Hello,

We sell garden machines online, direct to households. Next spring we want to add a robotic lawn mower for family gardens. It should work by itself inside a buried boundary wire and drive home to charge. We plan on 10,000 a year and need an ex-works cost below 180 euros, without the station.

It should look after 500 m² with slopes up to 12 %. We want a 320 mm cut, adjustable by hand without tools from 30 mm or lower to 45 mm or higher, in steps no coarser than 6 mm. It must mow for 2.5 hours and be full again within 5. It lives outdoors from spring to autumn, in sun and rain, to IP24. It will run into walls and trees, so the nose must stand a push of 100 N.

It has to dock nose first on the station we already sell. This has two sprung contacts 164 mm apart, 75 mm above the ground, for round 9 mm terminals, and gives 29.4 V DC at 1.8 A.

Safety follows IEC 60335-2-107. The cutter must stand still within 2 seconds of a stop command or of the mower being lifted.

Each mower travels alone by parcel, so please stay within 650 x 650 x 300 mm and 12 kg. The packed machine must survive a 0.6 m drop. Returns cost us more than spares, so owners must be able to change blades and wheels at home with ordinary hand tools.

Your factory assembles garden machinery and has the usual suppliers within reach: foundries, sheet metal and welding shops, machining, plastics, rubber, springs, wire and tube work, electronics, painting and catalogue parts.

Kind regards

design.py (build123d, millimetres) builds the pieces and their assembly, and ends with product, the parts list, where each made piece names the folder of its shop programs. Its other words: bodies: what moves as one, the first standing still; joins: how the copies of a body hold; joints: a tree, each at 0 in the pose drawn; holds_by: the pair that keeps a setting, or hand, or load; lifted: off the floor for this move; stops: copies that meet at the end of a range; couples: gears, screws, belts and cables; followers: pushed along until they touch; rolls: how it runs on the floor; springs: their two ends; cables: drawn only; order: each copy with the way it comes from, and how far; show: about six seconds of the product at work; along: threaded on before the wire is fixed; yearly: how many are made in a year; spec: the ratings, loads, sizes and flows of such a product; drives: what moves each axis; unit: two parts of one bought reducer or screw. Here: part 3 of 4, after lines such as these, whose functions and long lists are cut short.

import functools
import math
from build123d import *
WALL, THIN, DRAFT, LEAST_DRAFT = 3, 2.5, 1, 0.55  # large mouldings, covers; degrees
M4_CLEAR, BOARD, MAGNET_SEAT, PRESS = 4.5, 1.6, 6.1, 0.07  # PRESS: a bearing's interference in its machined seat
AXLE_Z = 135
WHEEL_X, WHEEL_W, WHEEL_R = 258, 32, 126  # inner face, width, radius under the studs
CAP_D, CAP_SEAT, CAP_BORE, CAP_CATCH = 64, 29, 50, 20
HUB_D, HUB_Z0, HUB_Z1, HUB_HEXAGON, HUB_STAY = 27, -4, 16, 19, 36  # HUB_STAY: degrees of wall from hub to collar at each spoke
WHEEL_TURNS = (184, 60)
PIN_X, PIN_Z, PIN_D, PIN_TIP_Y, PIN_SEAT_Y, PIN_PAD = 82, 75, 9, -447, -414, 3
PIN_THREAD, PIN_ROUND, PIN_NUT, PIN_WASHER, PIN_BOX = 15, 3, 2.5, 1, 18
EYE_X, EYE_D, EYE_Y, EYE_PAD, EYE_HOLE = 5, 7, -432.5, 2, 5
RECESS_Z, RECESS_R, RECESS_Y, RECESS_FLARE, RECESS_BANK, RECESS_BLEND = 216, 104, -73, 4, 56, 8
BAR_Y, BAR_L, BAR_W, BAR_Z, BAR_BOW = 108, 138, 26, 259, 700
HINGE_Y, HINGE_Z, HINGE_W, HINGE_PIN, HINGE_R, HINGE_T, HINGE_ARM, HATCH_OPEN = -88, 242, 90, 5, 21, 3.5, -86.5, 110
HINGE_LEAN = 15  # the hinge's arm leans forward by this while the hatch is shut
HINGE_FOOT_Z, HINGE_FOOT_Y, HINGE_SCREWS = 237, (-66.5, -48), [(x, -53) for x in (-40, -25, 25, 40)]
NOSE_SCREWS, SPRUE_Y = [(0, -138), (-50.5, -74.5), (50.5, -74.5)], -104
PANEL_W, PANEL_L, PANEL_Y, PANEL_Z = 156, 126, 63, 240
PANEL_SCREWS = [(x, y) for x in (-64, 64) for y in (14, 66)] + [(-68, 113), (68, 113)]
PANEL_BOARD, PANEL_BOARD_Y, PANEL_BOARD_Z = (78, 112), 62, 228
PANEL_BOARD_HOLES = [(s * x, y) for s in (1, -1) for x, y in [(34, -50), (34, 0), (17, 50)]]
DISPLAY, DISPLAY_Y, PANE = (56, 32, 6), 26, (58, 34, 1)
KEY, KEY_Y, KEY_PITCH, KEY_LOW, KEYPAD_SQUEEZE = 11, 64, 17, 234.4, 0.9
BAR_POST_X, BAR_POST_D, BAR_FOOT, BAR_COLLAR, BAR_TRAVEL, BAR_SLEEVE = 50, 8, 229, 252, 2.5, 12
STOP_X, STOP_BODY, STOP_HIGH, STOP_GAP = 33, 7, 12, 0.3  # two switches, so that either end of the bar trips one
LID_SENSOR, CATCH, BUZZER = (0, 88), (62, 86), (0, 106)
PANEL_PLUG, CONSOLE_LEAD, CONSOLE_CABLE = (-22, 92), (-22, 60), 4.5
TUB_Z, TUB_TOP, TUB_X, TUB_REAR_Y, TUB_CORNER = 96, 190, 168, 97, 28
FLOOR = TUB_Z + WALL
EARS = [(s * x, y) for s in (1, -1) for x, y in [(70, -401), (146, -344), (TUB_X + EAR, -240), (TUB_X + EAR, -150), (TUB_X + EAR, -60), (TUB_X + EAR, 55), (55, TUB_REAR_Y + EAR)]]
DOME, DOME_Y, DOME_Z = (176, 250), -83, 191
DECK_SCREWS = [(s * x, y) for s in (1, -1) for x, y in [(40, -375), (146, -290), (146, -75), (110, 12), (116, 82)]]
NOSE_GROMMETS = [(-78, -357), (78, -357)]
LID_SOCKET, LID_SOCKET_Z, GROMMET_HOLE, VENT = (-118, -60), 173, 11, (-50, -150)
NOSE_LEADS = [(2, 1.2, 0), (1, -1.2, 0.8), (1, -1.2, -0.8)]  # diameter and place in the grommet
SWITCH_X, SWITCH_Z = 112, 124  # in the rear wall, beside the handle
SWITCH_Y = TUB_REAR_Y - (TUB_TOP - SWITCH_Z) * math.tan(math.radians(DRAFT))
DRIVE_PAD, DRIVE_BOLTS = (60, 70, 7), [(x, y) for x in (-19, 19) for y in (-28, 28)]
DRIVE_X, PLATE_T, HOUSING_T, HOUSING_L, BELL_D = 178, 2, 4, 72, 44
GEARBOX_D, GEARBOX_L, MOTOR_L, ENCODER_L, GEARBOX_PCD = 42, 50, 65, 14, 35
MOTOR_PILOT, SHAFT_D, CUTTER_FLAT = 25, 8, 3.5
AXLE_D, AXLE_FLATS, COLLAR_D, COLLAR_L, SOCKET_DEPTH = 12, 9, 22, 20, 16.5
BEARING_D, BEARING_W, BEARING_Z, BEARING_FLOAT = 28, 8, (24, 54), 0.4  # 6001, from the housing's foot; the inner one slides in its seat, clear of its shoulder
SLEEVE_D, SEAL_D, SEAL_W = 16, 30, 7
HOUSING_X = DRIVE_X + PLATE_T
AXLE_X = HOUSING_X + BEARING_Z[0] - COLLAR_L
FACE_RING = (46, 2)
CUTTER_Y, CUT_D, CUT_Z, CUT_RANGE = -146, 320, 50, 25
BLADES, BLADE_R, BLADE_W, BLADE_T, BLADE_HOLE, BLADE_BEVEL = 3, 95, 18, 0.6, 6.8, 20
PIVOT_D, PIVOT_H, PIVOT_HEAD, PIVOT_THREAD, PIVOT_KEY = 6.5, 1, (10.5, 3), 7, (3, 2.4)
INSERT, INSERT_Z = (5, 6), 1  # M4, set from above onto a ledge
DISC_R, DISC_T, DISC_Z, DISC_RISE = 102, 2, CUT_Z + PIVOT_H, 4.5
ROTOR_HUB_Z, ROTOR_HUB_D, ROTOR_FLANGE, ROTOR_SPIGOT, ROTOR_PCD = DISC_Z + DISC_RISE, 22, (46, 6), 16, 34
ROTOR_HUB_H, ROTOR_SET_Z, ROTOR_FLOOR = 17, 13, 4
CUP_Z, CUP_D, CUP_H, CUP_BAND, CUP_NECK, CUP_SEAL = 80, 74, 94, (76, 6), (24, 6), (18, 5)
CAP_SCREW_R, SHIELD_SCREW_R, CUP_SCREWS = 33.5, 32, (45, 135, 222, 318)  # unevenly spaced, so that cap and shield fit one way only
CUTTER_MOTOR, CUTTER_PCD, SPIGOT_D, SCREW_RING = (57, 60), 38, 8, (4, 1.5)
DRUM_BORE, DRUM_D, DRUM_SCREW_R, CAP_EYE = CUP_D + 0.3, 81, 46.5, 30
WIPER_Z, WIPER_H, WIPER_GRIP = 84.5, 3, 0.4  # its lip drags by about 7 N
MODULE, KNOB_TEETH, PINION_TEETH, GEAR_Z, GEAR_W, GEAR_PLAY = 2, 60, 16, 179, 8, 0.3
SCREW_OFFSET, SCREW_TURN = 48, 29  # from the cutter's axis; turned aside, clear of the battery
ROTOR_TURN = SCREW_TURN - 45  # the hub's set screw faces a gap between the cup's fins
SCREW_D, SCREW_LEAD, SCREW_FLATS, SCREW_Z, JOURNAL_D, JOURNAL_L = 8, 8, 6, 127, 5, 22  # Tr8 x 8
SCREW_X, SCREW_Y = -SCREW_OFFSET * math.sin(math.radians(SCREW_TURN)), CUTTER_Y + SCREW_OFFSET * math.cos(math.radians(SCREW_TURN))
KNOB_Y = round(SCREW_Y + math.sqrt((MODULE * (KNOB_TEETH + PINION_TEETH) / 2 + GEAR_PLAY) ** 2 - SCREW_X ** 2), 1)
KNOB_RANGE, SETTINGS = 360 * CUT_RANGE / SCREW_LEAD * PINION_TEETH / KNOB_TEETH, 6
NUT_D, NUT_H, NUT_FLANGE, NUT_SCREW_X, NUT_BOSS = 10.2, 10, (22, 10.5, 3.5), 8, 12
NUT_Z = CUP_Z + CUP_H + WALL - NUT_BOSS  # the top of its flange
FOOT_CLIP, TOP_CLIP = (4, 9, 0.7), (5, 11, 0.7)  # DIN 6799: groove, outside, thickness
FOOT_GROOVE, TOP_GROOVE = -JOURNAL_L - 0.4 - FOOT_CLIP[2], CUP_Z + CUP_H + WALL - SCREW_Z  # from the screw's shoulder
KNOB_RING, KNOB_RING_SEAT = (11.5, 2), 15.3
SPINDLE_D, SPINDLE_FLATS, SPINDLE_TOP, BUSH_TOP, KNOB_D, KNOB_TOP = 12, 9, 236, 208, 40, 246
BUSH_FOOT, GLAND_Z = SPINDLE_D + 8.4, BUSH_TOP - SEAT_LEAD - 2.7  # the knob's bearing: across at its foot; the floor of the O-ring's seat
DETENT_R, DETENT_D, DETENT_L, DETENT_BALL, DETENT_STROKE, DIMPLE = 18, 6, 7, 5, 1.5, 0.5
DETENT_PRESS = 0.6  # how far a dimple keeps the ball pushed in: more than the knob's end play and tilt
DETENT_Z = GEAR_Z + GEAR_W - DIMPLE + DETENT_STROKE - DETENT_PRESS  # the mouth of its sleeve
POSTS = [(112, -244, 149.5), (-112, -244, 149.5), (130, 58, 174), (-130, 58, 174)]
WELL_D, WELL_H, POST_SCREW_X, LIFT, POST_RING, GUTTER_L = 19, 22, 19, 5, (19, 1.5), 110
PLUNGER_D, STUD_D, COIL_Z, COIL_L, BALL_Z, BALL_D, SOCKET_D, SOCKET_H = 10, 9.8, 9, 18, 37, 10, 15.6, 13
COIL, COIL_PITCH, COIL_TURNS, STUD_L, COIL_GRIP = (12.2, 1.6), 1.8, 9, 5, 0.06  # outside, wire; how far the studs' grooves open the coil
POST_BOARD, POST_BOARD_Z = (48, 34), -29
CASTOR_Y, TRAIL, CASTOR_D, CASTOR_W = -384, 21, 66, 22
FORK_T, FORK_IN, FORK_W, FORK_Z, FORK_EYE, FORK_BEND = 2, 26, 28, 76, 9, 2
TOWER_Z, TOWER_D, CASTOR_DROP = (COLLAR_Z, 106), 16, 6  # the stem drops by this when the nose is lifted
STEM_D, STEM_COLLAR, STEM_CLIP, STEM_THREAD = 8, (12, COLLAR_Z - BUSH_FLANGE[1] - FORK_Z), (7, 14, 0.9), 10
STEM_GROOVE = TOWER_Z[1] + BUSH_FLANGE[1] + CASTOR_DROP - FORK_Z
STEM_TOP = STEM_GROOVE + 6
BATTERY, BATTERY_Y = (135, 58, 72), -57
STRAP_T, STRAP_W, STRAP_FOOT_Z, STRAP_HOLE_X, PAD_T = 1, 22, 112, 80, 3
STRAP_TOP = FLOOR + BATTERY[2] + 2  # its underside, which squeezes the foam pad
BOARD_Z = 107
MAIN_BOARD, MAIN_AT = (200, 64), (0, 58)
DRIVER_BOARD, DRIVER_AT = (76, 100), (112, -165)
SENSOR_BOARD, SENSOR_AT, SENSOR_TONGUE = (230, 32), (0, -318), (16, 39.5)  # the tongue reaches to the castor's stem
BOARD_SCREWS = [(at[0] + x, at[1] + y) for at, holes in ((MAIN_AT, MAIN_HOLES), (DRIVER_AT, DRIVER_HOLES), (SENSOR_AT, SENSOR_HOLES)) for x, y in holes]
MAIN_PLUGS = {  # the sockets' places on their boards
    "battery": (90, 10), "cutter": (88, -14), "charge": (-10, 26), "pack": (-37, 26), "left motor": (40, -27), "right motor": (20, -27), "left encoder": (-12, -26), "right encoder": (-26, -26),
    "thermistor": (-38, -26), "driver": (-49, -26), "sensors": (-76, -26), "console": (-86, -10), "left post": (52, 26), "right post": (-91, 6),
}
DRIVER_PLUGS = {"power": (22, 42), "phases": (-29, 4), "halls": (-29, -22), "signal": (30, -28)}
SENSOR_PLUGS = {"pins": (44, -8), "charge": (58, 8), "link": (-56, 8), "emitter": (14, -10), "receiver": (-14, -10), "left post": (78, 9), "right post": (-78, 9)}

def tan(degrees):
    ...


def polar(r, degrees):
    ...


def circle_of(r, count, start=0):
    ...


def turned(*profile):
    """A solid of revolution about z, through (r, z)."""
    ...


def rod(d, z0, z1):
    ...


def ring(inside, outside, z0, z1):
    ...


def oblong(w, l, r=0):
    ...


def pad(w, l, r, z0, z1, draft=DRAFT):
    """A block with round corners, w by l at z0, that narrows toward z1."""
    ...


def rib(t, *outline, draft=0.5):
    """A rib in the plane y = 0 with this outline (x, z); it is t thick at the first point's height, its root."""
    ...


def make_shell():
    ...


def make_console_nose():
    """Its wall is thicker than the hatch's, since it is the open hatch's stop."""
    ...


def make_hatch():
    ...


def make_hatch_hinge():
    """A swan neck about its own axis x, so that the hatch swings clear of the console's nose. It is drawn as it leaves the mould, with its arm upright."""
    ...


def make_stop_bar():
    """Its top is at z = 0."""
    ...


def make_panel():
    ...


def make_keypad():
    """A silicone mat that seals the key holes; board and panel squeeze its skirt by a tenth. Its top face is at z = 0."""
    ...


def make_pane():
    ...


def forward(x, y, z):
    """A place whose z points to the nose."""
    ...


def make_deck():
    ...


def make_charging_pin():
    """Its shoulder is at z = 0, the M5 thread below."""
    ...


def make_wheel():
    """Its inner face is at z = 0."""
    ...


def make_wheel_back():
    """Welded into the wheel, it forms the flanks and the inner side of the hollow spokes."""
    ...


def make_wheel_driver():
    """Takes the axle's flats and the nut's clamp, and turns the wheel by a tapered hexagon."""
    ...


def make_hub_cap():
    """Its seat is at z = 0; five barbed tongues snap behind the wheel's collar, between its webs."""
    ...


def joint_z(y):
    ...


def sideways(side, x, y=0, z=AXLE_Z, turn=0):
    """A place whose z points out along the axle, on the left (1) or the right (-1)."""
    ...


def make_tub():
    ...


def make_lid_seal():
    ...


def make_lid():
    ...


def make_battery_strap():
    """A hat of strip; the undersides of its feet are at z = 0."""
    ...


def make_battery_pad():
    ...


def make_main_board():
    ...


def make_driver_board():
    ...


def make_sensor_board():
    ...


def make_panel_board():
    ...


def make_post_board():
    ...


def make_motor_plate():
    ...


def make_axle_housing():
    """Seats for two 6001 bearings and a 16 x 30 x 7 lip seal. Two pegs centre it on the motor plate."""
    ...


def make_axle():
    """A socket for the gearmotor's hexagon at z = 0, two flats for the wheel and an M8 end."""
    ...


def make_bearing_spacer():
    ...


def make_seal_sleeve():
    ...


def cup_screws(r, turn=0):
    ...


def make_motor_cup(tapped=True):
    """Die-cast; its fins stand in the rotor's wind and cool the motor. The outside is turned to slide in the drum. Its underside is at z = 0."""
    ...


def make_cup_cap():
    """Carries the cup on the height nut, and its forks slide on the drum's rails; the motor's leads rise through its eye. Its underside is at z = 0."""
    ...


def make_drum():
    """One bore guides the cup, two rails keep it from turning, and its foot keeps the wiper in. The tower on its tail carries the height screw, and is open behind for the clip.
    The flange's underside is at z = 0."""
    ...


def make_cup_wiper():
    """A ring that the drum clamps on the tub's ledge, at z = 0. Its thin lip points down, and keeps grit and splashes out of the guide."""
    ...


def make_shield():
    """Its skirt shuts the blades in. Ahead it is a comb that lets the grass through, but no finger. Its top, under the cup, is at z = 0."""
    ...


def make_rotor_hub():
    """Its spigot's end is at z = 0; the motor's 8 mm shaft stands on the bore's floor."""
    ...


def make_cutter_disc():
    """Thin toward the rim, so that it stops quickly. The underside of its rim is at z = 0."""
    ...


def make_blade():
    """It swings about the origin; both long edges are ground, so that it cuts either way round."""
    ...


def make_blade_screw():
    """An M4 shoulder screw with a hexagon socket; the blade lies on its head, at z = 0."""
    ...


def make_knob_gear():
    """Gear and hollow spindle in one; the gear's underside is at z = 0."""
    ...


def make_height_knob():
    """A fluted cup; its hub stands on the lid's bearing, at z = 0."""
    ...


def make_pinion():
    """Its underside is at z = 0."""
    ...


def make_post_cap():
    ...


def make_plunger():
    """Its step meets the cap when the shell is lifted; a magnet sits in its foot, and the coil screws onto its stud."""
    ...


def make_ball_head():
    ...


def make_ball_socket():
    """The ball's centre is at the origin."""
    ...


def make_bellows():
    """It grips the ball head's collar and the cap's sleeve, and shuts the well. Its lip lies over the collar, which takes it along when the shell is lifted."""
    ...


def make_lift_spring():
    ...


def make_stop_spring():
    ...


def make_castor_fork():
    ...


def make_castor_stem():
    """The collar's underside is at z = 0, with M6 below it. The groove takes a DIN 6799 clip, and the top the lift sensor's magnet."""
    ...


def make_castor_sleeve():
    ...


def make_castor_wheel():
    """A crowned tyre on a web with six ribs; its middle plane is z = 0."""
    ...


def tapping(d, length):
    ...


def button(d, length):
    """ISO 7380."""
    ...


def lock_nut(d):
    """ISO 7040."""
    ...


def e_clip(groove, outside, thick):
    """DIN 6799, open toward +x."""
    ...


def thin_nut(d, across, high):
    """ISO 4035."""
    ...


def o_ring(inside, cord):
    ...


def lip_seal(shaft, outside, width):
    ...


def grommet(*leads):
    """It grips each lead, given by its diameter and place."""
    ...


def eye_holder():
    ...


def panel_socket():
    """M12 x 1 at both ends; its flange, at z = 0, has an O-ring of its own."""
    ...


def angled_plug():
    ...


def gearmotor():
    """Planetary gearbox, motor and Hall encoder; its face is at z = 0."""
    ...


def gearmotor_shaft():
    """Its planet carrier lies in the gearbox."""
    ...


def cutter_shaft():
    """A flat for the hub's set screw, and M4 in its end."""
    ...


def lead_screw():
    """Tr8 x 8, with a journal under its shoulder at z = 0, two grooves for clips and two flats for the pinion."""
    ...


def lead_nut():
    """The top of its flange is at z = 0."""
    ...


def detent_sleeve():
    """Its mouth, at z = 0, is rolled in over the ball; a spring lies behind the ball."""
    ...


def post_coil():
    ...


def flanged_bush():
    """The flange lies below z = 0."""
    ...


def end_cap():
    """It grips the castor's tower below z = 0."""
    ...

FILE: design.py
def cutter_motor():
    """Its face is at z = 0, its body below."""
    r, length = CUTTER_MOTOR[0] / 2, CUTTER_MOTOR[1]
    with BuildPart() as p:
        add(turned((0, 2), (MOTOR_PILOT / 2, 2), (MOTOR_PILOT / 2, 0), (r, 0), (r, -9), (r - 0.7, -9), (r - 0.7, 12 - length), (r, 12 - length), (r, 2 - length), (r - 2, -length), (0, -length)))
        add(rod(SHAFT_D + 0.1, 8 - length, 2), mode=Mode.SUBTRACT)
        with Locations(*circle_of(CUTTER_PCD / 2, 4, 45)):
            add(rod(4, -8.5, 0), mode=Mode.SUBTRACT)
    return p.part


def battery():
    with BuildPart() as p:
        extrude(oblong(*BATTERY[:2], 10), amount=BATTERY[2])
        fillet(p.edges().group_by(Axis.Z)[-1], 2)
    return p.part


def rocker_switch():
    with BuildPart() as p:
        add([pad(19, 12.7, 0, -11, 0, 0), pad(21, 15, 0, 0, 2, 0), pad(16, 10, 0, 2, 4.5, 0), *[Pos(x, 0) * pad(0.8, 4.8, 0, -17, -11, 0) for x in (-3.5, 3.5)]])
        with PolarLocations(0, 2):  # spring wings that catch behind the wall
            add(rib(5, (9, -WALL - 0.05), (10.1, -WALL - 0.05), (9.5, -10), (9, -10)))
    return p.part


def stop_switch():
    with BuildPart() as p:
        add(pad(STOP_BODY, STOP_BODY, 0, 0, STOP_BODY, 0))
        add([rod(3.1, 6, STOP_BODY), rod(4.5, 2.5, 6)], mode=Mode.SUBTRACT)
    return p.part


def infrared_eye():
    with BuildPart() as p:
        add([rod(3.8, 0, 1), rod(3, 1, 4), pad(3, 0.5, 0, -4, 0, 0)])
        with Locations((0, 0, 4)):
            Sphere(1.5)
    return p.part


def ring_terminal():
    with BuildPart() as p:
        add([ring(5.3, 9.5, 0, 0.8), Pos(8, 0) * pad(9, 4, 0, 0, 0.8, 0), Location((0, 0, 2), (0, 90, 0)) * ring(2.6, 4, 9, 17)])
    return p.part


def down(x, y, z):
    """A place turned upside down: a screw there goes in from below."""
    return Location((x, y, z), (180, 0, 0))


if __name__ == "__main__":
    screw, long_screw, short_screw = tapping(3.9, 13), tapping(3.9, 16), tapping(2.9, 9.5)
    m4x8, m4x10, m4x12, m5_nut, pin_nut = button(4, 8), button(4, 10), button(4, 12), lock_nut(5), thin_nut(5, 8, PIN_NUT)
    insert, magnet, m4_washer, m5_washer, nose_grommet = ring(4, INSERT[0], -INSERT[1], 0), rod(6, 0, 3), ring(4.3, 12, 0, 1), ring(5.3, 10, 0, PIN_WASHER), grommet(*NOSE_LEADS)
    wheel, wheel_back, driver, hub_cap, axle, housing, plate = make_wheel(), make_wheel_back(), make_wheel_driver(), make_hub_cap(), make_axle(), make_axle_housing(), make_motor_plate()
    spacer, sleeve, gearbox, gearbox_shaft = make_bearing_spacer(), make_seal_sleeve(), gearmotor(), gearmotor_shaft()
    axle_inner, axle_outer, axle_seal = ring(AXLE_D, 17.1, 0, BEARING_W), ring(17.2, BEARING_D, 0, BEARING_W), lip_seal(SLEEVE_D, SEAL_D, SEAL_W)
    face_ring, screw_ring, wheel_washer, wheel_nut = o_ring(*FACE_RING), o_ring(*SCREW_RING), ring(8.4, 24, 0, 2), lock_nut(8)
    holder, switch, switch_plunger = eye_holder(), stop_switch(), turned((0, 5), (2.2, 5), (2.2, 6), (1.5, 6), (1.5, STOP_HIGH), (0, STOP_HIGH))
    blade, blade_screw, pin, terminal, eye = make_blade(), make_blade_screw(), make_charging_pin(), ring_terminal(), infrared_eye()
    post_cap, plunger, lift_spring, ball_head, socket, bellows, post_board = make_post_cap(), make_plunger(), make_lift_spring(), make_ball_head(), make_ball_socket(), make_bellows(), make_post_board()
    spring_coil, post_ring, stop_spring, castor_bush = post_coil(), o_ring(*POST_RING), make_stop_spring(), flanged_bush()

    sides = (1, -1)
    turning = [sideways(s, 0, turn=turn) for s, turn in zip(sides, WHEEL_TURNS)]
    standing = [sideways(s, 0) for s in sides]

    bearings = [(a, HOUSING_X + z) for a in range(2) for z in BEARING_Z]
    cutter = Pos(0, CUTTER_Y)
    carriage, rotor = cutter * Rot(0, 0, SCREW_TURN), cutter * Rot(0, 0, ROTOR_TURN)
    pivots = [rotor * Rot(0, 0, 360 * k / BLADES) * Pos(BLADE_R, 0, CUT_Z) for k in range(BLADES)]
    cap_z, motor_z, motor_screws = CUP_Z + CUP_H, CUP_Z + WALL, circle_of(CUTTER_PCD / 2, 4, 45)
    to_knob = math.degrees(math.atan2(KNOB_Y - SCREW_Y, -SCREW_X))
    meshed = Rot(0, 0, to_knob + (180 + to_knob % (360 / KNOB_TEETH) * KNOB_TEETH) / PINION_TEETH)
    castor = Pos(0, CASTOR_Y)
    castor_axle = Location((0, CASTOR_Y + TRAIL, CASTOR_D / 2), (0, 90, 0))
    posts = [Pos(*at) for at in POSTS]
    post_screws = [(x + s * POST_SCREW_X, y, z) for x, y, z in POSTS for s in sides]
    pin_nuts = [Location((s * PIN_X, PIN_SEAT_Y + PIN_PAD + 0.02, PIN_Z), (-90, 0, 90 + s * 90)) for s in sides]
    panel_top = PANEL_BOARD_Z + BOARD

    assembly = Compound(children=[
        Location() * make_tub(),  # Tub-1
        Location() * make_deck(),  # Deck-1
        *[down(x, y, TUB_Z - WALL) * screw for x, y in DECK_SCREWS],  # Deck screw
        *[forward(s * PIN_X, PIN_SEAT_Y, PIN_Z) * pin for s in sides],  # Charging pin
        *[at * m5_washer for at in pin_nuts],  # Pin washer
        *[at * Pos(0, 0, PIN_WASHER) * pin_nut for at in pin_nuts],  # Pin nut
        *[at * Pos(0, 0, PIN_WASHER + PIN_NUT) * terminal for at in pin_nuts],  # Ring terminal
        *[at * Pos(0, 0, PIN_WASHER + PIN_NUT + 0.8) * m5_nut for at in pin_nuts],  # Terminal nut
        *[forward(s * EYE_X, EYE_Y, PIN_Z) * holder for s in sides],  # Eye holder
        forward(EYE_X, EYE_Y + 2, PIN_Z) * eye,  # Infrared emitter-1
        forward(-EYE_X, EYE_Y + 2, PIN_Z) * eye,  # Infrared receiver-1
        *[Location((x, y, FLOOR), (0, 0, 0 if x > 0 else 180)) * nose_grommet for x, y in NOSE_GROMMETS],  # Nose grommet
        Location((SWITCH_X, SWITCH_Y, SWITCH_Z), (-90 - DRAFT, 0, 0)) * rocker_switch(),  # Main switch-1

        *[at * Pos(0, 0, DRIVE_X) * gearbox for at in standing],  # Gearmotor
        *[at * Pos(0, 0, DRIVE_X) * gearbox_shaft for at in turning],  # Gearmotor shaft
        *[at * Pos(0, 0, DRIVE_X) * plate for at in standing],  # Motor plate
        *[at * Pos(x, y, HOUSING_X) * m4x8 for at in standing for x, y in circle_of(GEARBOX_PCD / 2, 4)],  # Gearmotor screw
        *[at * Pos(0, 0, x) * face_ring for at in standing for x in (DRIVE_X - 0.75, HOUSING_X + 0.75)],  # Drive O-ring
        *[at * Pos(0, 0, HOUSING_X) * housing for at in standing],  # Axle housing
        *[at * Pos(x, y, HOUSING_X + HOUSING_T) * long_screw for at in standing for x, y in DRIVE_BOLTS],  # Housing screw
        *[standing[a] * Pos(0, 0, x) * axle_outer for a, x in bearings],  # Axle bearing outer ring
        *[turning[a] * Pos(0, 0, x) * axle_inner for a, x in bearings],  # Axle bearing inner ring
        *[at * Pos(0, 0, HOUSING_X + HOUSING_L - SEAL_W - 1) * axle_seal for at in standing],  # Axle seal
        *[at * Pos(0, 0, AXLE_X) * axle for at in turning],  # Axle
        *[at * Pos(0, 0, HOUSING_X + BEARING_Z[0] + BEARING_W) * spacer for at in turning],  # Bearing spacer
        *[at * Pos(0, 0, HOUSING_X + BEARING_Z[1] + BEARING_W) * sleeve for at in turning],  # Seal sleeve
        *[at * Pos(0, 0, WHEEL_X) * driver for at in turning],  # Wheel driver
        *[at * Pos(0, 0, WHEEL_X) * wheel for at in turning],  # Wheel
        *[at * Pos(0, 0, WHEEL_X) * wheel_back for at in turning],  # Wheel back
        *[at * Pos(0, 0, WHEEL_X + HUB_Z1) * wheel_washer for at in turning],  # Wheel washer
        *[at * Pos(0, 0, WHEEL_X + HUB_Z1 + 2) * wheel_nut for at in turning],  # Wheel nut
        *[at * Pos(0, 0, WHEEL_X + CAP_SEAT) * hub_cap for at in turning],  # Hub cap

        cutter * Pos(0, 0, WIPER_Z) * make_cup_wiper(),  # Cup wiper-1
        carriage * Pos(0, 0, FLOOR) * make_drum(),  # Drum-1
        *[carriage * Pos(x, y, FLOOR + WALL) * screw for x, y in circle_of(DRUM_SCREW_R, 4, 45)],  # Drum screw
        carriage * Pos(0, 0, CUP_Z) * make_motor_cup(),  # Motor cup-1
        carriage * down(0, 0, CUP_Z - 1) * lip_seal(SHAFT_D, *CUP_SEAL),  # Cutter seal-1
        carriage * down(0, 0, motor_z) * cutter_motor(),  # Cutter motor-1
        rotor * down(0, 0, motor_z) * cutter_shaft(),  # Cutter motor shaft-1
        *[carriage * Pos(x, y, motor_z - 0.375 * SCREW_RING[1]) * screw_ring for x, y in motor_screws],  # Screw O-ring
        *[carriage * down(x, y, CUP_Z) * m4x10 for x, y in motor_screws],  # Cutter motor screw
        cutter * Pos(0, 0, CUP_Z) * make_shield(),  # Shield-1
        *[carriage * down(x, y, CUP_Z - WALL) * m4_washer for x, y in cup_screws(SHIELD_SCREW_R)],  # Shield washer
        *[carriage * down(x, y, CUP_Z - WALL - 1) * m4x8 for x, y in cup_screws(SHIELD_SCREW_R)],  # Shield screw
        carriage * Pos(0, 0, cap_z) * make_cup_cap(),  # Cup cap-1
        *[carriage * Pos(x, y, cap_z + WALL) * m4x10 for x, y in cup_screws(CAP_SCREW_R)],  # Cup cap screw
        carriage * Pos(0, SCREW_OFFSET, NUT_Z) * lead_nut(),  # Height nut-1
        *[carriage * down(s * NUT_SCREW_X, SCREW_OFFSET, NUT_Z - NUT_FLANGE[2]) * short_screw for s in sides],  # Nut screw
        Pos(SCREW_X, SCREW_Y, SCREW_Z) * meshed * lead_screw(),  # Height screw-1
        carriage * Location((0, SCREW_OFFSET, SCREW_Z + FOOT_GROOVE + 0.03), (0, 0, -90)) * e_clip(*FOOT_CLIP),  # Foot clip-1
        carriage * Location((0, SCREW_OFFSET, SCREW_Z + TOP_GROOVE + 0.02), (0, 0, -90)) * e_clip(*TOP_CLIP),  # Top clip-1
        Pos(SCREW_X, SCREW_Y, GEAR_Z) * meshed * make_pinion(),  # Pinion-1
        Pos(0, KNOB_Y, GEAR_Z) * make_knob_gear(),  # Knob gear-1
        Pos(0, KNOB_Y, GLAND_Z + KNOB_RING[1] / 2) * o_ring(*KNOB_RING),  # Knob O-ring-1
        Pos(0, KNOB_Y, BUSH_TOP + 0.2) * make_height_knob(),  # Height knob-1
        Pos(0, KNOB_Y, SPINDLE_TOP + WALL) * screw,  # Knob screw-1
        Pos(0, KNOB_Y + DETENT_R, DETENT_Z) * detent_sleeve(),  # Detent-1
        Pos(0, KNOB_Y + DETENT_R, DETENT_Z - DETENT_STROKE + DETENT_PRESS + DETENT_BALL / 2) * Sphere(DETENT_BALL / 2),  # Detent ball-1
        rotor * Pos(0, 0, ROTOR_HUB_Z) * make_rotor_hub(),  # Rotor hub-1
        rotor * Location((CUTTER_FLAT + 5, 0, ROTOR_HUB_Z + ROTOR_SET_Z), (0, 90, 0)) * rod(5, -5, 0),  # Hub set screw-1
        rotor * down(0, 0, ROTOR_HUB_Z) * m4x12,  # Hub screw-1
        rotor * Pos(0, 0, DISC_Z) * make_cutter_disc(),  # Cutter disc-1
        *[rotor * down(x, y, ROTOR_HUB_Z) * m4x10 for x, y in circle_of(ROTOR_PCD / 2, 3, 60)],  # Disc screw
        *[at * Pos(0, 0, PIVOT_H + INSERT_Z + INSERT[1]) * insert for at in pivots],  # Blade insert
        *[at * blade for at in pivots],  # Blade
        *[at * blade_screw for at in pivots],  # Blade screw

        *[castor * at * castor_bush for at in (Pos(0, 0, TOWER_Z[0]), down(0, 0, TOWER_Z[1]))],  # Castor bush
        castor * Pos(0, 0, FORK_Z) * make_castor_stem(),  # Castor stem-1
        castor * Pos(0, 0, FORK_Z + STEM_TOP - 3) * magnet,  # Castor magnet-1
        castor * Pos(0, 0, FORK_Z + STEM_GROOVE + 0.03) * e_clip(*STEM_CLIP),  # Castor clip-1
        castor * Pos(0, 0, TOWER_Z[1]) * end_cap(),  # Castor cap-1
        castor * Pos(0, 0, FORK_Z) * make_castor_fork(),  # Castor fork-1
        castor * down(0, 0, FORK_Z - FORK_T) * lock_nut(6),  # Stem nut-1
        castor_axle * make_castor_wheel(),  # Castor wheel-1
        castor_axle * Pos(0, 0, -FORK_IN / 2) * make_castor_sleeve(),  # Castor sleeve-1
        castor_axle * Pos(0, 0, FORK_IN / 2 + FORK_T) * button(5, 40),  # Castor bolt-1
        castor_axle * down(0, 0, -FORK_IN / 2 - FORK_T) * m5_nut,  # Castor nut-1

        Pos(0, BATTERY_Y, FLOOR) * battery(),  # Battery-1
        Pos(0, BATTERY_Y, STRAP_TOP - PAD_T + 0.5) * make_battery_pad(),  # Battery pad-1
        Pos(0, BATTERY_Y, STRAP_FOOT_Z) * make_battery_strap(),  # Battery strap-1
        *[Pos(s * STRAP_HOLE_X, BATTERY_Y, STRAP_FOOT_Z + STRAP_T) * screw for s in sides],  # Strap screw
        Pos(*MAIN_AT, BOARD_Z) * make_main_board(),  # Main board-1
        Pos(*DRIVER_AT, BOARD_Z) * make_driver_board(),  # Driver board-1
        Pos(*SENSOR_AT, BOARD_Z) * make_sensor_board(),  # Sensor board-1
        *[Pos(x, y, BOARD_Z + BOARD) * short_screw for x, y in BOARD_SCREWS],  # Board screw
        Location() * make_lid_seal(),  # Lid seal-1
        Location() * make_lid(),  # Lid-1
        Pos(*VENT, DOME_Z) * rod(19, -0.3, 0),  # Vent-1
        Pos(*LID_SOCKET, LID_SOCKET_Z) * panel_socket(),  # Console socket-1
        down(*LID_SOCKET, LID_SOCKET_Z - WALL) * thin_nut(12, 18, 6),  # Socket nut-1
        Pos(*LID_SOCKET, LID_SOCKET_Z) * angled_plug(),  # Console plug-1
        *[Pos(x, y, joint_z(y) + THIN + 1) * screw for x, y in EARS],  # Lid screw

        *[at * Pos(0, 0, POST_BOARD_Z) * post_board for at in posts],  # Post board
        *[down(x, y, z + POST_BOARD_Z) * short_screw for x, y, z in post_screws],  # Post board screw
        *[at * plunger for at in posts],  # Plunger
        *[at * Pos(0, 0, -WELL_H) * magnet for at in posts],  # Post magnet
        *[at * Pos(0, 0, THIN - WELL_H) * lift_spring for at in posts],  # Lift spring
        *[at * Pos(0, 0, -0.375 * POST_RING[1]) * post_ring for at in posts],  # Post O-ring
        *[at * post_cap for at in posts],  # Post cap
        *[Pos(x, y, z + THIN) * short_screw for x, y, z in post_screws],  # Post cap screw
        *[at * spring_coil for at in posts],  # Post coil
        *[at * ball_head for at in posts],  # Ball head
        *[at * bellows for at in posts],  # Bellows
        *[at * Pos(0, 0, BALL_Z) * socket for at in posts],  # Ball socket

        Location() * make_shell(),  # Shell-1
        Pos(*CONSOLE_LEAD, RECESS_Z) * grommet((CONSOLE_CABLE, 0, 0)),  # Console grommet-1
        Location() * make_console_nose(),  # Console nose-1
        Location() * make_panel(),  # Panel-1
        *[down(x, y, RECESS_Z - WALL) * screw for x, y in NOSE_SCREWS + PANEL_SCREWS],  # Console screw
        Pos(0, DISPLAY_Y, PANEL_Z - PANE[2]) * make_pane(),  # Pane-1
        Pos(0, KEY_Y, PANEL_Z - THIN + KEYPAD_SQUEEZE / 2) * make_keypad(),  # Keypad-1
        Pos(0, PANEL_BOARD_Y, PANEL_BOARD_Z) * make_panel_board(),  # Panel board-1
        *[down(x, PANEL_BOARD_Y + y, PANEL_BOARD_Z) * short_screw for x, y in PANEL_BOARD_HOLES],  # Panel board screw
        Pos(0, DISPLAY_Y, panel_top) * pad(*DISPLAY[:2], 0, 0, DISPLAY[2], 0),  # Display-1
        *[Pos(s * STOP_X, BAR_Y, panel_top) * switch for s in sides],  # Stop switch
        *[Pos(s * STOP_X, BAR_Y, panel_top) * switch_plunger for s in sides],  # Stop switch plunger
        Pos(0, BAR_Y, BAR_Z) * make_stop_bar(),  # Stop bar-1
        *[Pos(s * BAR_POST_X, BAR_Y, PANEL_Z) * stop_spring for s in sides],  # Stop spring
        *[down(s * BAR_POST_X, BAR_Y, BAR_FOOT) * m5_washer for s in sides],  # Stop washer
        *[down(s * BAR_POST_X, BAR_Y, BAR_FOOT - 1) * screw for s in sides],  # Stop screw
        Pos(*CATCH, PANEL_Z - 3) * magnet,  # Catch magnet-1
        Location() * make_hatch(),  # Hatch-1
        Location((0, HINGE_Y, HINGE_Z), (-HINGE_LEAN, 0, 0)) * make_hatch_hinge(),  # Hatch hinge-1
        *[down(x, y, HINGE_FOOT_Z - WALL) * short_screw for x, y in HINGE_SCREWS],  # Hinge screw
        *[Pos(x, y, PANEL_Z + 0.3) * magnet for x, y in (LID_SENSOR, CATCH)],  # Hatch magnet
    ])


# ---------------------------------------------------------------- harness

RED_LEAD, BLACK_LEAD, GREY_LEAD = "#c0281e plastic", "#18181a plastic", "#9a9a9c plastic"
SOCKET_TOP = {"battery": 11, "cutter": 11, "power": 11, "phases": 11, "charge": 7, "pack": 7, "pins": 7, "left motor": 7, "right motor": 7}  # the others stand 6 high


def lead(d, finish, *corners):
    """A cable that runs straight from corner to corner and rounds each at 3.5 diameters. A corner's fourth word names its body."""
    points, bodies = [Vector(*c[:3]) for c in corners], [c[3] if len(c) > 3 else "chassis" for c in corners]
    ways = [(b - a).normalized() for a, b in zip(points, points[1:])]
    through = [(bodies[0], points[0], ways[0])]
    for body, at, before, after in zip(bodies[1:], points[1:], ways, ways[1:]):
        run = 3.5 * d * tan(before.get_angle(after) / 2)
        through += [(body, at - before * run, before), (body, at + after * run, after)]
    through.append((bodies[-1], points[-1], ways[-1]))
    return {"d": d, "finish": finish, "through": [[body, [round(v, 2) for v in at], [round(v, 3) for v in way]] for body, at, way in through]}


def three_cores(start, *corners):
    """Supply, signal and ground of a post's sensor, side by side."""
    return [lead(1.1, finish, (start[0] + t, *start[1:]), *[(x + t, y, z + t) for x, y, z in corners[:-1]], (corners[-1][0] + t, *corners[-1][1:]))
            for t, finish in ((-1.3, RED_LEAD), (0, GREY_LEAD), (1.3, BLACK_LEAD))]


def into(board, name, z, dx=0, dy=0):
    """The last corner of a lead, at height z, and its end in a socket."""
    at, plugs = {"main": (MAIN_AT, MAIN_PLUGS), "driver": (DRIVER_AT, DRIVER_PLUGS), "sensor": (SENSOR_AT, SENSOR_PLUGS)}[board]
    x, y = at[0] + plugs[name][0] + dx, at[1] + plugs[name][1] + dy
    return [(x, y, z), (x, y, BOARD_Z + BOARD + SOCKET_TOP.get(name, 6))]


def out_of(*socket, **shift):
    return into(*socket, **shift)[::-1]


def console_cores():
    """The console lead's eight cores, which gather from the panel board's plug to the jacket in the shell's grommet."""
    (px, py), (x, y), z = PANEL_PLUG, CONSOLE_LEAD, PANEL_BOARD_Z - 2.6
    return [lead(0.9, GREY_LEAD, *[(*at, "shell") for at in [(px + 2 * u, py - 6.5, z), (px + 2 * u, py - 12, z), (x + u / 2, y + 8, z + t), (x + u / 2, y - t, z + t), (x + u / 2, y - t, RECESS_Z + 2)]])
            for u, t in [(k - 3.5, k % 2 - 0.5) for k in range(8)]]


def harness():
    back, tail, terminal = BATTERY_Y + BATTERY[1] / 2, DRIVE_X - GEARBOX_L - MOTOR_L - ENCODER_L, SWITCH_Y - 17
    low, high = AXLE_Z + GEARBOX_D / 2 + 3.5, AXLE_Z + GEARBOX_D / 2 + 8  # two layers across the gearmotors
    (sx, sz), (cx, cy), (gx, gy) = (SWITCH_X, SWITCH_Z + 0.3), CONSOLE_LEAD, LID_SOCKET
    motor_top, mouths = CUP_Z + WALL + CUTTER_MOTOR[1], [(x, y - POST_BOARD[1] / 2, z + POST_BOARD_Z - 2.8) for x, y, z in POSTS]
    cables = [
        lead(3, RED_LEAD, (12, back, high), (12, 0, high), (sx - 3.5, 0, high), (sx - 3.5, 28, high), (sx - 3.5, 28, sz), (sx - 3.5, terminal, sz)),
        lead(3, RED_LEAD, (sx + 3.5, terminal, sz), (sx + 3.5, 48, sz), (138, 48, 129), (138, 70.5, 135), *into("main", "battery", 135, dy=2.5)),
        lead(4, BLACK_LEAD, (-8, back, high), (-8, 10, high), *into("main", "pack", high)),
        lead(3, BLACK_LEAD, (4, back, high), (4, 10, high), *into("main", "battery", high, dy=-2.5)),
        lead(2, GREY_LEAD, (-20, back, high), (-20, 8, high), *into("main", "thermistor", high)),
        lead(3, GREY_LEAD, (tail, -4, 130), (-12, -4, 130), *into("main", "left encoder", 130)),
        lead(3, GREY_LEAD, (-tail, 6, 128), (-26, 6, 128), *into("main", "right encoder", 128)),
        lead(3.4, GREY_LEAD, *out_of("main", "driver", high + 5), (76, -14, high + 5), (96, -60, 160), *into("driver", "signal", 138)),
        lead(5, BLACK_LEAD, (0, CUTTER_Y + 2.5, motor_top, "carriage"), (0, CUTTER_Y + 2.5, 184, "carriage"), *into("driver", "phases", 184)),
        lead(3.8, GREY_LEAD, (0, CUTTER_Y - 3, motor_top, "carriage"), (0, CUTTER_Y - 3, 182, "carriage"), *into("driver", "halls", 182)),
        lead(4, BLACK_LEAD, *out_of("sensor", "charge", 130.5), (62, -130, 136), (78, -100, 150), (78, -30, low), (74, 30, low), *into("main", "charge", 150)),
        lead(4.5, GREY_LEAD, *out_of("sensor", "link", 131), (-62, -130, 136), (-78, -100, 150), (-78, -30, low), *into("main", "sensors", low)),
        *three_cores(mouths[2], (mouths[2][0], 34, mouths[2][2]), (100, 34, mouths[2][2]), (100, 80, mouths[2][2]), *into("main", "left post", mouths[2][2])),
        *three_cores(mouths[3], (mouths[3][0], 29, mouths[3][2]), (-102, 29, 128), (-102, 84, 128), (-40, 84, 128), (-40, 70, 128), *into("main", "right post", 128)),
        *console_cores(),
        # The leads to shell and lid are looped, so that each can be lifted and unplugged
        lead(CONSOLE_CABLE, BLACK_LEAD, (cx, cy, RECESS_Z + 2, "shell"), (cx, cy, 195, "shell"), (45, 92, 195, "shell"), (70, 52, 198), (20, 14, 198), (gx, 20, 198),
             (gx, gy + 42, LID_SOCKET_Z + 21.5), (gx, gy + 32, LID_SOCKET_Z + 21.5)),
        lead(CONSOLE_CABLE, BLACK_LEAD, (gx, gy, LID_SOCKET_Z - 10), (gx, gy, 140), (-142, -125, 138), (-100, -150, 136), (-96, -60, 148), (-96, -25, high), *into("main", "console", high)),
    ]
    for s, colour in ((-1, RED_LEAD), (1, BLACK_LEAD)):
        cables += [
            lead(1.8, colour, (tail + 5 + 1.25 * s, 17.4, 137), *into("main", "left motor", 137, dx=1.25 * s)),
            lead(1.8, colour, (-tail, 8 - 1.25 * s, 143), (8 + s, 8 - 1.25 * s, 143), *into("main", "right motor", 143, dx=1.25 * s)),
            lead(3, colour, *out_of("main", "cutter", low, dx=2 * s), (104 + 2 * s, -30, low), *into("driver", "power", 142, dx=2 * s)),
        ]
    for s, side, colour, eye in ((1, "left", RED_LEAD, "emitter"), (-1, "right", BLACK_LEAD, "receiver")):
        (x, y), barrel, mouth = (s * NOSE_GROMMETS[1][0], NOSE_GROMMETS[1][1]), PIN_SEAT_Y + PIN_PAD + PIN_WASHER + PIN_NUT + 2, mouths[(1 - s) // 2]
        cables += [
            lead(2, colour, (s * (PIN_X - 15), barrel, PIN_Z), (s * 56, barrel, PIN_Z), (s * 56, -388, 78), (x + 1.2 * s, -374, 82), (x + 1.2 * s, y, 82), (x + 1.2 * s, y, 122),
                 *into("sensor", "pins", 125, dx=-1.25 * s)),
            *[lead(1, core, (s * EYE_X + t, EYE_Y + 6, PIN_Z), (s * EYE_X + t, -416, PIN_Z + t), (s * 45, -402, 85 + t), (x - 1.2 * s, -376, 85 + t), (x - 1.2 * s, y - t, 85 + t),
                   (x - 1.2 * s, y - t, 118 + t), *into("sensor", eye, 122.5 + t, dx=t)) for t, core in ((-0.8, RED_LEAD), (0.8, BLACK_LEAD))],
            *three_cores(mouth, (mouth[0], -275, mouth[2]), (s * 52, -272, 115), (s * 46, -225, 115), (s * 26, -228, 118), (s * 36, -292, 125), *into("sensor", f"{side} post", 125)),
        ]
    return cables


def copies(name, *numbers):
    return [f"{name}-{k}" for k in numbers]


def first(name, count):
    return copies(name, *range(1, count + 1))


def made(folder, material, finish, **more):
    return {"folder": folder, "material": material, "finish": finish, **more}


def tapped(places, z0, z1):
    return [{"male": False, "d": 4, "pitch": 0.7, "from": [x, y, z0], "to": [x, y, z1]} for x, y in places]


def put(names, way, travel):
    return {"put": [names] if isinstance(names, str) else names, "from": list(way), "travel": travel}


UP, DOWN, AHEAD, BEHIND = (0, 0, 1), (0, 0, -1), (0, -1, 0), (0, 1, 0)
BLACK, GLOSS = "#1d1d1f plastic", "#08080a glossy plastic"
GEARMOTOR = "DC gear motor 42 mm, 24 V 20 W, three stages 150:1, 4.5 N m, 33 rpm, 10 mm hexagon shaft, with Hall encoder"
CUTTER = "brushless motor 57 mm, 24 V 105 W, 5000 rpm, 0.2 N m, with Hall sensors, thermistor and two sealed bearings"
STOP_SWITCH = "momentary push switch 7 x 7 x 12, two changeovers, 2.5 mm travel, 30 V 0.1 A"
LEAD_SCREW = "lead screw Tr8 x 8, 85 long with machined ends, with flanged nut"
DETENT = "smooth spring plunger 6 x 7 with collar, 5 mm ball, 7 to 12 N"
CARRIAGE_REAR = (*polar(1, 90 + SCREW_TURN), 0)
PIVOTS = [(x, CUTTER_Y + y, CUT_Z) for x, y in circle_of(BLADE_R, BLADES, ROTOR_TURN)]


def wheel_body(k):
    parts = ["Wheel", "Wheel back", "Wheel driver", "Hub cap", "Axle", "Gearmotor shaft", "Bearing spacer", "Seal sleeve", "Wheel washer", "Wheel nut"]
    return [f"{name}-{k}" for name in parts] + copies("Axle bearing inner ring", 2 * k - 1, 2 * k)


def drive_steps(k):
    """One wheel drive: motor and housing are built aside and go in through the tub's side."""
    side = 3 - 2 * k
    out, inward, four = (side, 0, 0), (-side, 0, 0), range(4 * k - 3, 4 * k + 1)
    bearing = lambda n: [f"Axle bearing outer ring-{n}", f"Axle bearing inner ring-{n}"]
    return [
        {"group": f"motor {k}", "steps": [
            {"put": [f"Gearmotor-{k}", f"Gearmotor shaft-{k}"]}, put(f"Motor plate-{k}", out, 30), put(copies("Gearmotor screw", *four), out, 25)]},
        {"group": f"housing {k}", "steps": [
            {"put": [f"Axle housing-{k}"]}, put(bearing(2 * k - 1), inward, 40), put(f"Bearing spacer-{k}", out, 60), put(bearing(2 * k), out, 25),
            put(f"Axle seal-{k}", out, 15), put(f"Axle-{k}", inward, 110), put(f"Seal sleeve-{k}", out, 50), put(f"Drive O-ring-{2 * k}", inward, 10)]},
        put(f"Drive O-ring-{2 * k - 1}", out, 25), put(f"@motor {k}", out, 150), put(f"@housing {k}", out, 30), put(copies("Housing screw", *four), out, 90),
    ]


def post_steps(k):
    """One post is built aside, where its plunger can be held while coil and ball head are screwed on."""
    screwed = {"lead": COIL_PITCH, "at": POSTS[k - 1]}
    return [
        {"group": f"post {k}", "steps": [
            {"put": [f"Plunger-{k}"]}, put(f"Post magnet-{k}", DOWN, 10), put(f"Lift spring-{k}", UP, 40), put(f"Post cap-{k}", UP, 20),
            put(f"Post coil-{k}", UP, 4 * COIL_PITCH) | screwed, put(f"Ball head-{k}", UP, 4 * COIL_PITCH) | screwed, put(f"Bellows-{k}", UP, 45)]},
        put(f"Post O-ring-{k}", UP, 40), put(f"@post {k}", UP, 60),
    ]


def wheel_steps(k):
    out = (3 - 2 * k, 0, 0)
    return [
        {"group": f"wheel {k}", "steps": [{"put": [f"Wheel-{k}"]}, put(f"Wheel back-{k}", (-out[0], 0, 0), 40)]},
        put(f"Wheel driver-{k}", out, 40), put(f"@wheel {k}", out, 50), put(f"Wheel washer-{k}", out, 25), put(f"Wheel nut-{k}", out, 25), put(f"Hub cap-{k}", out, 25),
    ]


product = {
    "name": "Robotic lawn mower SPM13-320",
    "yearly": 10000,
    "pieces": {
        "Shell": made("shell", "ASA", "#505155 plastic"),
        "Console nose": made("console_nose", "ASA", GLOSS),
        "Hatch": made("hatch", "ASA", GLOSS),
        "Hatch hinge": made("hatch_hinge", "PA6-GF30", BLACK),
        "Stop bar": made("stop_bar", "ASA", "#ee1218 plastic"),
        "Stop spring": made("stop_spring", "stainless steel 304", "stainless steel"),
        "Panel": made("panel", "ASA", BLACK),
        "Keypad": made("keypad", "silicone", "grey rubber"),
        "Pane": made("pane", "PC", "clear"),
        "Deck": made("deck", "PP", "#242426 plastic"),
        "Charging pin": made("charging_pin", "brass C360", "nickel"),
        "Wheel": made("wheel", "HDPE", BLACK),
        "Wheel back": made("wheel_back", "HDPE", BLACK),
        "Wheel driver": made("wheel_driver", "zinc", "zinc"),
        "Hub cap": made("hub_cap", "PP", BLACK),
        "Tub": made("tub", "PP-GF30", BLACK),
        "Lid": made("lid", "ABS", "#2c2c2e plastic"),
        "Battery strap": made("battery_strap", "galvanised steel DX51D", "zinc steel"),
        "Battery pad": made("battery_pad", "foam", "dark grey foam"),
        "Main board": made("main_board", "FR4", "green"),
        "Driver board": made("driver_board", "FR4", "green"),
        "Sensor board": made("sensor_board", "FR4", "green"),
        "Panel board": made("panel_board", "FR4", "green"),
        "Post board": made("post_board", "FR4", "green"),
        "Motor plate": made("motor_plate", "stainless steel 304", "stainless steel"),
        "Axle housing": made("axle_housing", "PA6-GF30", BLACK),
        "Axle": made("axle", "stainless steel 303", "stainless steel"),
        "Bearing spacer": made("bearing_spacer", "aluminium 6061-T6", "aluminium"),
        "Seal sleeve": made("seal_sleeve", "stainless steel 303", "stainless steel"),
        "Motor cup": made("motor_cup", "aluminium A380", "aluminium"),
        "Cup cap": made("cup_cap", "PA6-GF30", BLACK),
        "Drum": made("drum", "acetal (POM)", BLACK),
        "Cup wiper": made("cup_wiper", "rubber NBR", "black rubber"),
        "Shield": made("shield", "PP-GF30", BLACK),
        "Rotor hub": made("rotor_hub", "aluminium 6061-T6", "aluminium"),
        "Cutter disc": made("cutter_disc", "PA6-GF30", "#38383a plastic"),
        "Blade": made("blade", "stainless steel 420", "stainless steel"),
        "Blade screw": made("blade_screw", "stainless steel 304", "stainless steel"),
        "Knob gear": made("knob_gear", "acetal (POM)", "white plastic"),
        "Pinion": made("pinion", "PA6", "#d8d2bc plastic"),
        "Height knob": made("height_knob", "ASA", "#38383a plastic"),
        "Post cap": made("post_cap", "acetal (POM)", BLACK),
        "Plunger": made("plunger", "PA6", "#d8d2bc plastic"),
        "Lift spring": made("lift_spring", "stainless steel 304", "stainless steel"),
        "Ball head": made("ball_head", "acetal (POM)", "white plastic"),
        "Ball socket": made("ball_socket", "rubber EPDM", "black rubber"),
        "Bellows": made("bellows", "rubber EPDM", "black rubber"),
        "Castor fork": made("castor_fork", "structural steel S355", "zinc steel"),
        "Castor stem": made("castor_stem", "stainless steel 304", "stainless steel"),

        "Castor sleeve": made("castor_sleeve", "stainless steel 303", "stainless steel"),
        "Castor wheel": made("castor_wheel", "HDPE", BLACK),

        "Gearmotor": {"bought": GEARMOTOR, "material": "steel", "finish": "zinc steel", "grams": 640, "threads": tapped(circle_of(GEARBOX_PCD / 2, 4), 0, -8)},
        "Gearmotor shaft": {"bought": GEARMOTOR, "material": "steel", "finish": "steel", "grams": 13},
        "Cutter motor": {"bought": CUTTER, "material": "steel", "finish": "blackened steel", "grams": 680, "threads": tapped(circle_of(CUTTER_PCD / 2, 4, 45), 0, -8)},
        "Cutter motor shaft": {"bought": CUTTER, "material": "steel", "finish": "steel", "grams": 28,
                               "threads": tapped([(0, 0)], CUP_Z + WALL - ROTOR_HUB_Z - ROTOR_FLOOR, CUP_Z + WALL - ROTOR_HUB_Z - ROTOR_FLOOR - 10)},
        "Height screw": {"bought": LEAD_SCREW, "material": "stainless steel 304", "finish": "stainless steel", "grams": 22},
        "Height nut": {"bought": LEAD_SCREW, "material": "brass C360", "finish": "brass", "grams": 8},
        "Detent": {"bought": DETENT, "material": "stainless steel 303", "finish": "stainless steel", "grams": 0.8},
        "Detent ball": {"bought": DETENT, "material": "stainless steel 420", "finish": "stainless steel", "grams": 0.5},
        "Castor bush": {"bought": "flanged polymer plain bearing 8 x 10 x 10, ISO 3547", "material": "acetal (POM)", "finish": "dark grey plastic", "grams": 0.6},
        "Battery": {"bought": "lithium-ion battery pack 7S3P 18650, 24 V 6.6 Ah, with protection board, charge port and thermistor", "material": "PVC", "finish": "#1c62c8 plastic", "grams": 1080},
        "Main switch": {"bought": "sealed rocker switch 19 x 13 with panel gasket, 24 V DC 16 A", "material": "PA6", "finish": BLACK, "grams": 6},  # its gasket is part of the bezel
        "Stop switch": {"bought": STOP_SWITCH, "material": "PA6", "finish": BLACK, "grams": 1},
        "Stop switch plunger": {"bought": STOP_SWITCH, "material": "PA6", "finish": "white plastic", "grams": 0.1},
        "Display": {"bought": "LCD module 128 x 64, I2C, 3.3 V 0.1 W", "material": "glass", "finish": "#6fa88a plastic", "grams": 16},
        "Infrared emitter": {"bought": "infrared LED 3 mm, 940 nm, 20 mA", "material": "epoxy", "finish": GLOSS, "grams": 0.3},
        "Infrared receiver": {"bought": "infrared phototransistor 3 mm, 940 nm", "material": "epoxy", "finish": GLOSS, "grams": 0.3},
        "Ring terminal": {"bought": "crimp ring terminal M5, 1 mm2", "material": "copper", "finish": "tin", "grams": 1},
        "Nose grommet": {"bought": "membrane grommet 11 for a 3 mm wall, pierced by three leads", "material": "rubber EPDM", "finish": "black rubber", "grams": 1},
        "Console grommet": {"bought": "cable grommet 4.5 x 11 for a 3 mm wall", "material": "rubber EPDM", "finish": "black rubber", "grams": 1},
        "Eye holder": {"bought": "rubber LED holder 3 mm, for a 5 mm hole", "material": "rubber EPDM", "finish": "black rubber", "grams": 0.1},
        "Castor cap": {"bought": "push-on end cap 16", "material": "rubber EPDM", "finish": "black rubber", "grams": 2},
        "Vent": {"bought": "self-adhesive PTFE vent membrane 19", "material": "PET", "finish": "white plastic", "grams": 0.1},
        "Console socket": {"bought": "M12 panel connector, 8 pins, with O-ring, IP67", "material": "brass C360", "finish": "nickel", "grams": 12,
                           "threads": [{"male": True, "d": 12, "pitch": 1, "from": [0, 0, a], "to": [0, 0, b]} for a, b in ((0, -10), (4, 13))]},
        "Console plug": {"bought": "M12 angled cable plug, 8 pins, IP67", "material": "PVC", "finish": BLACK, "grams": 12,
                         "threads": [{"male": False, "d": 12, "pitch": 1, "from": [0, 0, 4], "to": [0, 0, 13]}]},
        "Wheel washer": {"bought": "large washer 8.4 x 24 x 2, ISO 7093", "material": "stainless steel 304", "finish": "stainless steel", "grams": 6},
        "Shield washer": {"bought": "large washer 4.3 x 12 x 1, ISO 7093", "material": "stainless steel 304", "finish": "stainless steel", "grams": 0.8},
        "Lid seal": {"bought": "endless closed-cell EPDM sponge cord 3.5 mm", "material": "foam", "finish": "black foam", "grams": 8},
        "Axle seal": {"bought": "radial shaft seal 16 x 30 x 7", "material": "rubber NBR", "finish": "black rubber", "grams": 4},
        "Cutter seal": {"bought": "radial shaft seal 8 x 18 x 5", "material": "rubber NBR", "finish": "black rubber", "grams": 2},
        "Post coil": {"bought": "stainless coil spring 1.6 x 12.2, nine turns at a pitch of 1.8", "material": "stainless steel 304", "finish": "stainless steel", "grams": 4.8},
        "Drive O-ring": {"bought": "ORING 46x2"},
        "Screw O-ring": {"bought": "ORING 4x1.5"},
        "Post O-ring": {"bought": "ORING 19x1.5"},
        "Knob O-ring": {"bought": "ORING 11.5x2"},
        "Castor clip": {"bought": "DIN6799 7"},
        "Top clip": {"bought": "DIN6799 5"},
        "Foot clip": {"bought": "DIN6799 4"},
        "Pin nut": {"bought": "ISO4035 M5"},
        "Socket nut": {"bought": "ISO4035 M12x1"},
        **{name: {"bought": "ISO7089 M5"} for name in ("Stop washer", "Pin washer")},
        "Wheel nut": {"bought": "ISO7040 M8"},
        "Stem nut": {"bought": "ISO7040 M6"},
        "Castor bolt": {"bought": "ISO7380 M5x40", "finish": "zinc flake"},
        **{name: {"bought": "ISO7380 M4x8", "finish": "zinc flake"} for name in ("Gearmotor screw", "Shield screw")},
        **{name: {"bought": "ISO7380 M4x10", "finish": "zinc flake"} for name in ("Disc screw", "Cutter motor screw", "Cup cap screw")},
        "Housing screw": {"bought": "TAPPING 3.9x16"},
        "Hub screw": {"bought": "ISO7380 M4x12", "finish": "zinc flake"},
        "Blade insert": {"bought": "INSERT M4x6"},
        **{name: {"bought": "ISO7040 M5"} for name in ("Terminal nut", "Castor nut")},
        "Hub set screw": {"bought": "ISO4026 M5x5", "finish": "zinc flake"},
        **{name: {"bought": "MAGNET 6x3"} for name in ("Post magnet", "Castor magnet", "Catch magnet", "Hatch magnet")},
        **{f"Axle bearing {name} ring": {"bought": "sealed ball bearing 6001-2RS, 12 x 28 x 8", "material": "steel", "finish": "steel", "grams": grams} for name, grams in (("inner", 6), ("outer", 15))},
        **{f"{name} screw": {"bought": "TAPPING 3.9x13"} for name in ("Deck", "Drum", "Knob", "Strap", "Lid", "Console", "Stop")},
        **{f"{name} screw": {"bought": "TAPPING 2.9x9.5"} for name in ("Nut", "Board", "Post board", "Post cap", "Panel board", "Hinge")},
    },
    "bodies": {
        "chassis": ["Tub-1"],
        "left wheel": wheel_body(1),
        "right wheel": wheel_body(2),
        "carriage": ["Motor cup-1", "Cutter seal-1", "Cutter motor-1", "Shield-1", "Cup cap-1", "Height nut-1", *first("Nut screw", 2),
                     *[copy for name in ("Cup cap screw", "Cutter motor screw", "Screw O-ring", "Shield screw", "Shield washer") for copy in first(name, 4)]],
        "rotor": ["Cutter motor shaft-1", "Rotor hub-1", "Hub set screw-1", "Hub screw-1", "Cutter disc-1", *first("Disc screw", 3), *first("Blade screw", BLADES), *first("Blade insert", BLADES)],
        **{f"blade {k}": [f"Blade-{k}"] for k in range(1, BLADES + 1)},
        "height screw": ["Height screw-1", "Pinion-1", "Foot clip-1", "Top clip-1"],
        "knob": ["Knob gear-1", "Height knob-1", "Knob screw-1"],
        "detent": ["Detent ball-1"],
        "castor": ["Castor stem-1", "Castor magnet-1", "Castor clip-1", "Castor fork-1", "Stem nut-1", "Castor sleeve-1", "Castor bolt-1", "Castor nut-1"],
        "castor wheel": ["Castor wheel-1"],
        "shell": ["Shell-1", "Console nose-1", "Panel-1", "Pane-1", "Keypad-1", "Panel board-1", "Display-1", *first("Stop switch", 2), "Catch magnet-1", "Console grommet-1",
                  *first("Console screw", len(NOSE_SCREWS + PANEL_SCREWS)), *first("Panel board screw", len(PANEL_BOARD_HOLES)), *first("Stop spring", 2),
                  *[copy for name in ("Plunger", "Post magnet", "Post coil", "Ball head", "Bellows", "Ball socket") for copy in first(name, 4)]],
        "hatch": ["Hatch-1", "Hatch hinge-1", *first("Hinge screw", len(HINGE_SCREWS)), *first("Hatch magnet", 2)],
        "stop bar": ["Stop bar-1", *first("Stop washer", 2), *first("Stop screw", 2)],
        **{f"stop switch {k}": [f"Stop switch plunger-{k}"] for k in (1, 2)},
    },
    "joins": [
        *[[f"{a}-{k}", f"{b}-{k}", how] for k in (1, 2) for a, b, how in [("Wheel back", "Wheel", "weld"), ("Hub cap", "Wheel", "snap"), ("Axle seal", "Axle housing", "press")]],
        *[[f"Axle bearing outer ring-{2 * k}", f"Axle housing-{k}", "press"] for k in (1, 2)],
        *[[f"Castor bush-{k}", "Tub-1", "press"] for k in (1, 2)],
        *[[f"{a}-{k}", f"{b}-{k}", how] for k in range(1, 5) for a, b, how in [
            ("Post magnet", "Plunger", "glue"), ("Post coil", "Plunger", "press"), ("Ball head", "Post coil", "press"), ("Bellows", "Ball head", "press"), ("Ball socket", "Ball head", "snap")]],
        *[[f"Ball socket-{k}", "Shell-1", "glue"] for k in range(1, 5)],
        *[[f"{a}-{k}", b, how] for k in (1, 2) for a, b, how in [("Nose grommet", "Tub-1", "snap"), ("Eye holder", "Deck-1", "snap"), ("Stop switch", "Panel board-1", "solder")]],
        ["Console grommet-1", "Shell-1", "snap"],
        ["Castor cap-1", "Tub-1", "press"],
        ["Vent-1", "Lid-1", "glue"],
        *[[f"Hatch magnet-{k}", "Hatch-1", "glue"] for k in (1, 2)],
        ["Catch magnet-1", "Panel-1", "glue"],
        ["Infrared emitter-1", "Eye holder-1", "press"],
        ["Infrared receiver-1", "Eye holder-2", "press"],
        ["Main switch-1", "Tub-1", "snap"],
        ["Castor clip-1", "Castor stem-1", "snap"],
        ["Castor magnet-1", "Castor stem-1", "glue"],
        *[[clip, "Height screw-1", "snap"] for clip in ("Foot clip-1", "Top clip-1")],
        ["Cutter seal-1", "Motor cup-1", "press"],
        ["Detent-1", "Lid-1", "press"],
        *[[insert, "Cutter disc-1", "press"] for insert in first("Blade insert", BLADES)],
        ["Pane-1", "Panel-1", "glue"],
        ["Display-1", "Panel board-1", "solder"],
        ["Battery pad-1", "Battery strap-1", "glue"],
        # Thread lock, on the machine screws that turn or shake and have no lock nut
        *[[f"Gearmotor screw-{k}", f"Gearmotor-{(k + 3) // 4}", "glue"] for k in range(1, 9)],
        *[[screw, "Motor cup-1", "glue"] for screw in first("Shield screw", 4) + first("Cup cap screw", 4)],
        *[[f"Blade screw-{k}", f"Blade insert-{k}", "glue"] for k in range(1, BLADES + 1)],
        *[[screw, "Cutter motor-1", "glue"] for screw in first("Cutter motor screw", 4)],
        *[[screw, "Rotor hub-1", "glue"] for screw in ("Hub set screw-1", *first("Disc screw", 3))],
        ["Hub screw-1", "Cutter motor shaft-1", "glue"],
    ],
    "joints": [
        {"name": "left wheel", "type": "hinge", "on": "chassis", "moves": "left wheel", "at": [WHEEL_X, 0, AXLE_Z], "axis": [1, 0, 0]},
        {"name": "right wheel", "type": "hinge", "on": "chassis", "moves": "right wheel", "at": [-WHEEL_X, 0, AXLE_Z], "axis": [1, 0, 0]},
        {"name": "knob", "type": "hinge", "on": "chassis", "moves": "knob", "at": [0, KNOB_Y, BUSH_TOP], "axis": UP, "range": [-KNOB_RANGE, 0], "holds_by": ["Detent ball-1", "Knob gear-1"]},
        {"name": "detent", "type": "slide", "on": "chassis", "moves": "detent", "at": [0, KNOB_Y + DETENT_R, DETENT_Z], "axis": UP, "range": [-DETENT_PRESS, DETENT_STROKE - DETENT_PRESS]},
        {"name": "height screw", "type": "hinge", "on": "chassis", "moves": "height screw", "at": [SCREW_X, SCREW_Y, SCREW_Z], "axis": UP},
        {"name": "cutting height", "type": "slide", "on": "chassis", "moves": "carriage", "at": [0, CUTTER_Y, FLOOR], "axis": UP, "range": [-CUT_RANGE, 0]},
        {"name": "cutter", "type": "hinge", "on": "carriage", "moves": "rotor", "at": [0, CUTTER_Y, CUP_Z], "axis": UP},
        *[{"name": f"blade {k}", "type": "hinge", "on": "rotor", "moves": f"blade {k}", "at": at, "axis": UP} for k, at in enumerate(PIVOTS, 1)],
        {"name": "castor", "type": "turn-slide", "on": "chassis", "moves": "castor", "at": [0, CASTOR_Y, TUB_Z], "axis": UP, "range": {"slide": [-CASTOR_DROP, 0]}, "lifted": True},
        {"name": "castor wheel", "type": "hinge", "on": "castor", "moves": "castor wheel", "at": [0, CASTOR_Y + TRAIL, CASTOR_D / 2], "axis": [1, 0, 0]},
        # The shell also sways on its four coils and may be lifted at one corner alone, and the bellows stretch
        {"name": "shell lift", "type": "slide", "on": "chassis", "moves": "shell", "at": POSTS[0], "axis": UP, "range": [0, LIFT]},
        {"name": "hatch", "type": "hinge", "on": "shell", "moves": "hatch", "at": [0, HINGE_Y, HINGE_Z], "axis": [1, 0, 0], "range": [0, HATCH_OPEN], "holds_by": "hand"},
        {"name": "stop bar", "type": "slide", "on": "shell", "moves": "stop bar", "at": [BAR_POST_X, BAR_Y, PANEL_Z], "axis": DOWN, "range": [0, BAR_TRAVEL]},
        *[{"name": f"stop switch {k}", "type": "slide", "on": "shell", "moves": f"stop switch {k}", "at": [x, BAR_Y, PANEL_Z], "axis": DOWN, "range": [0, BAR_TRAVEL]}
          for k, x in enumerate((STOP_X, -STOP_X), 1)],
    ],
    "followers": [
        {"joint": "detent", "between": ["Detent ball-1", "Knob gear-1"], "toward": -1},
        *[{"joint": f"stop switch {k}", "between": [f"Stop switch plunger-{k}", "Stop bar-1"], "toward": -1} for k in (1, 2)],
    ],
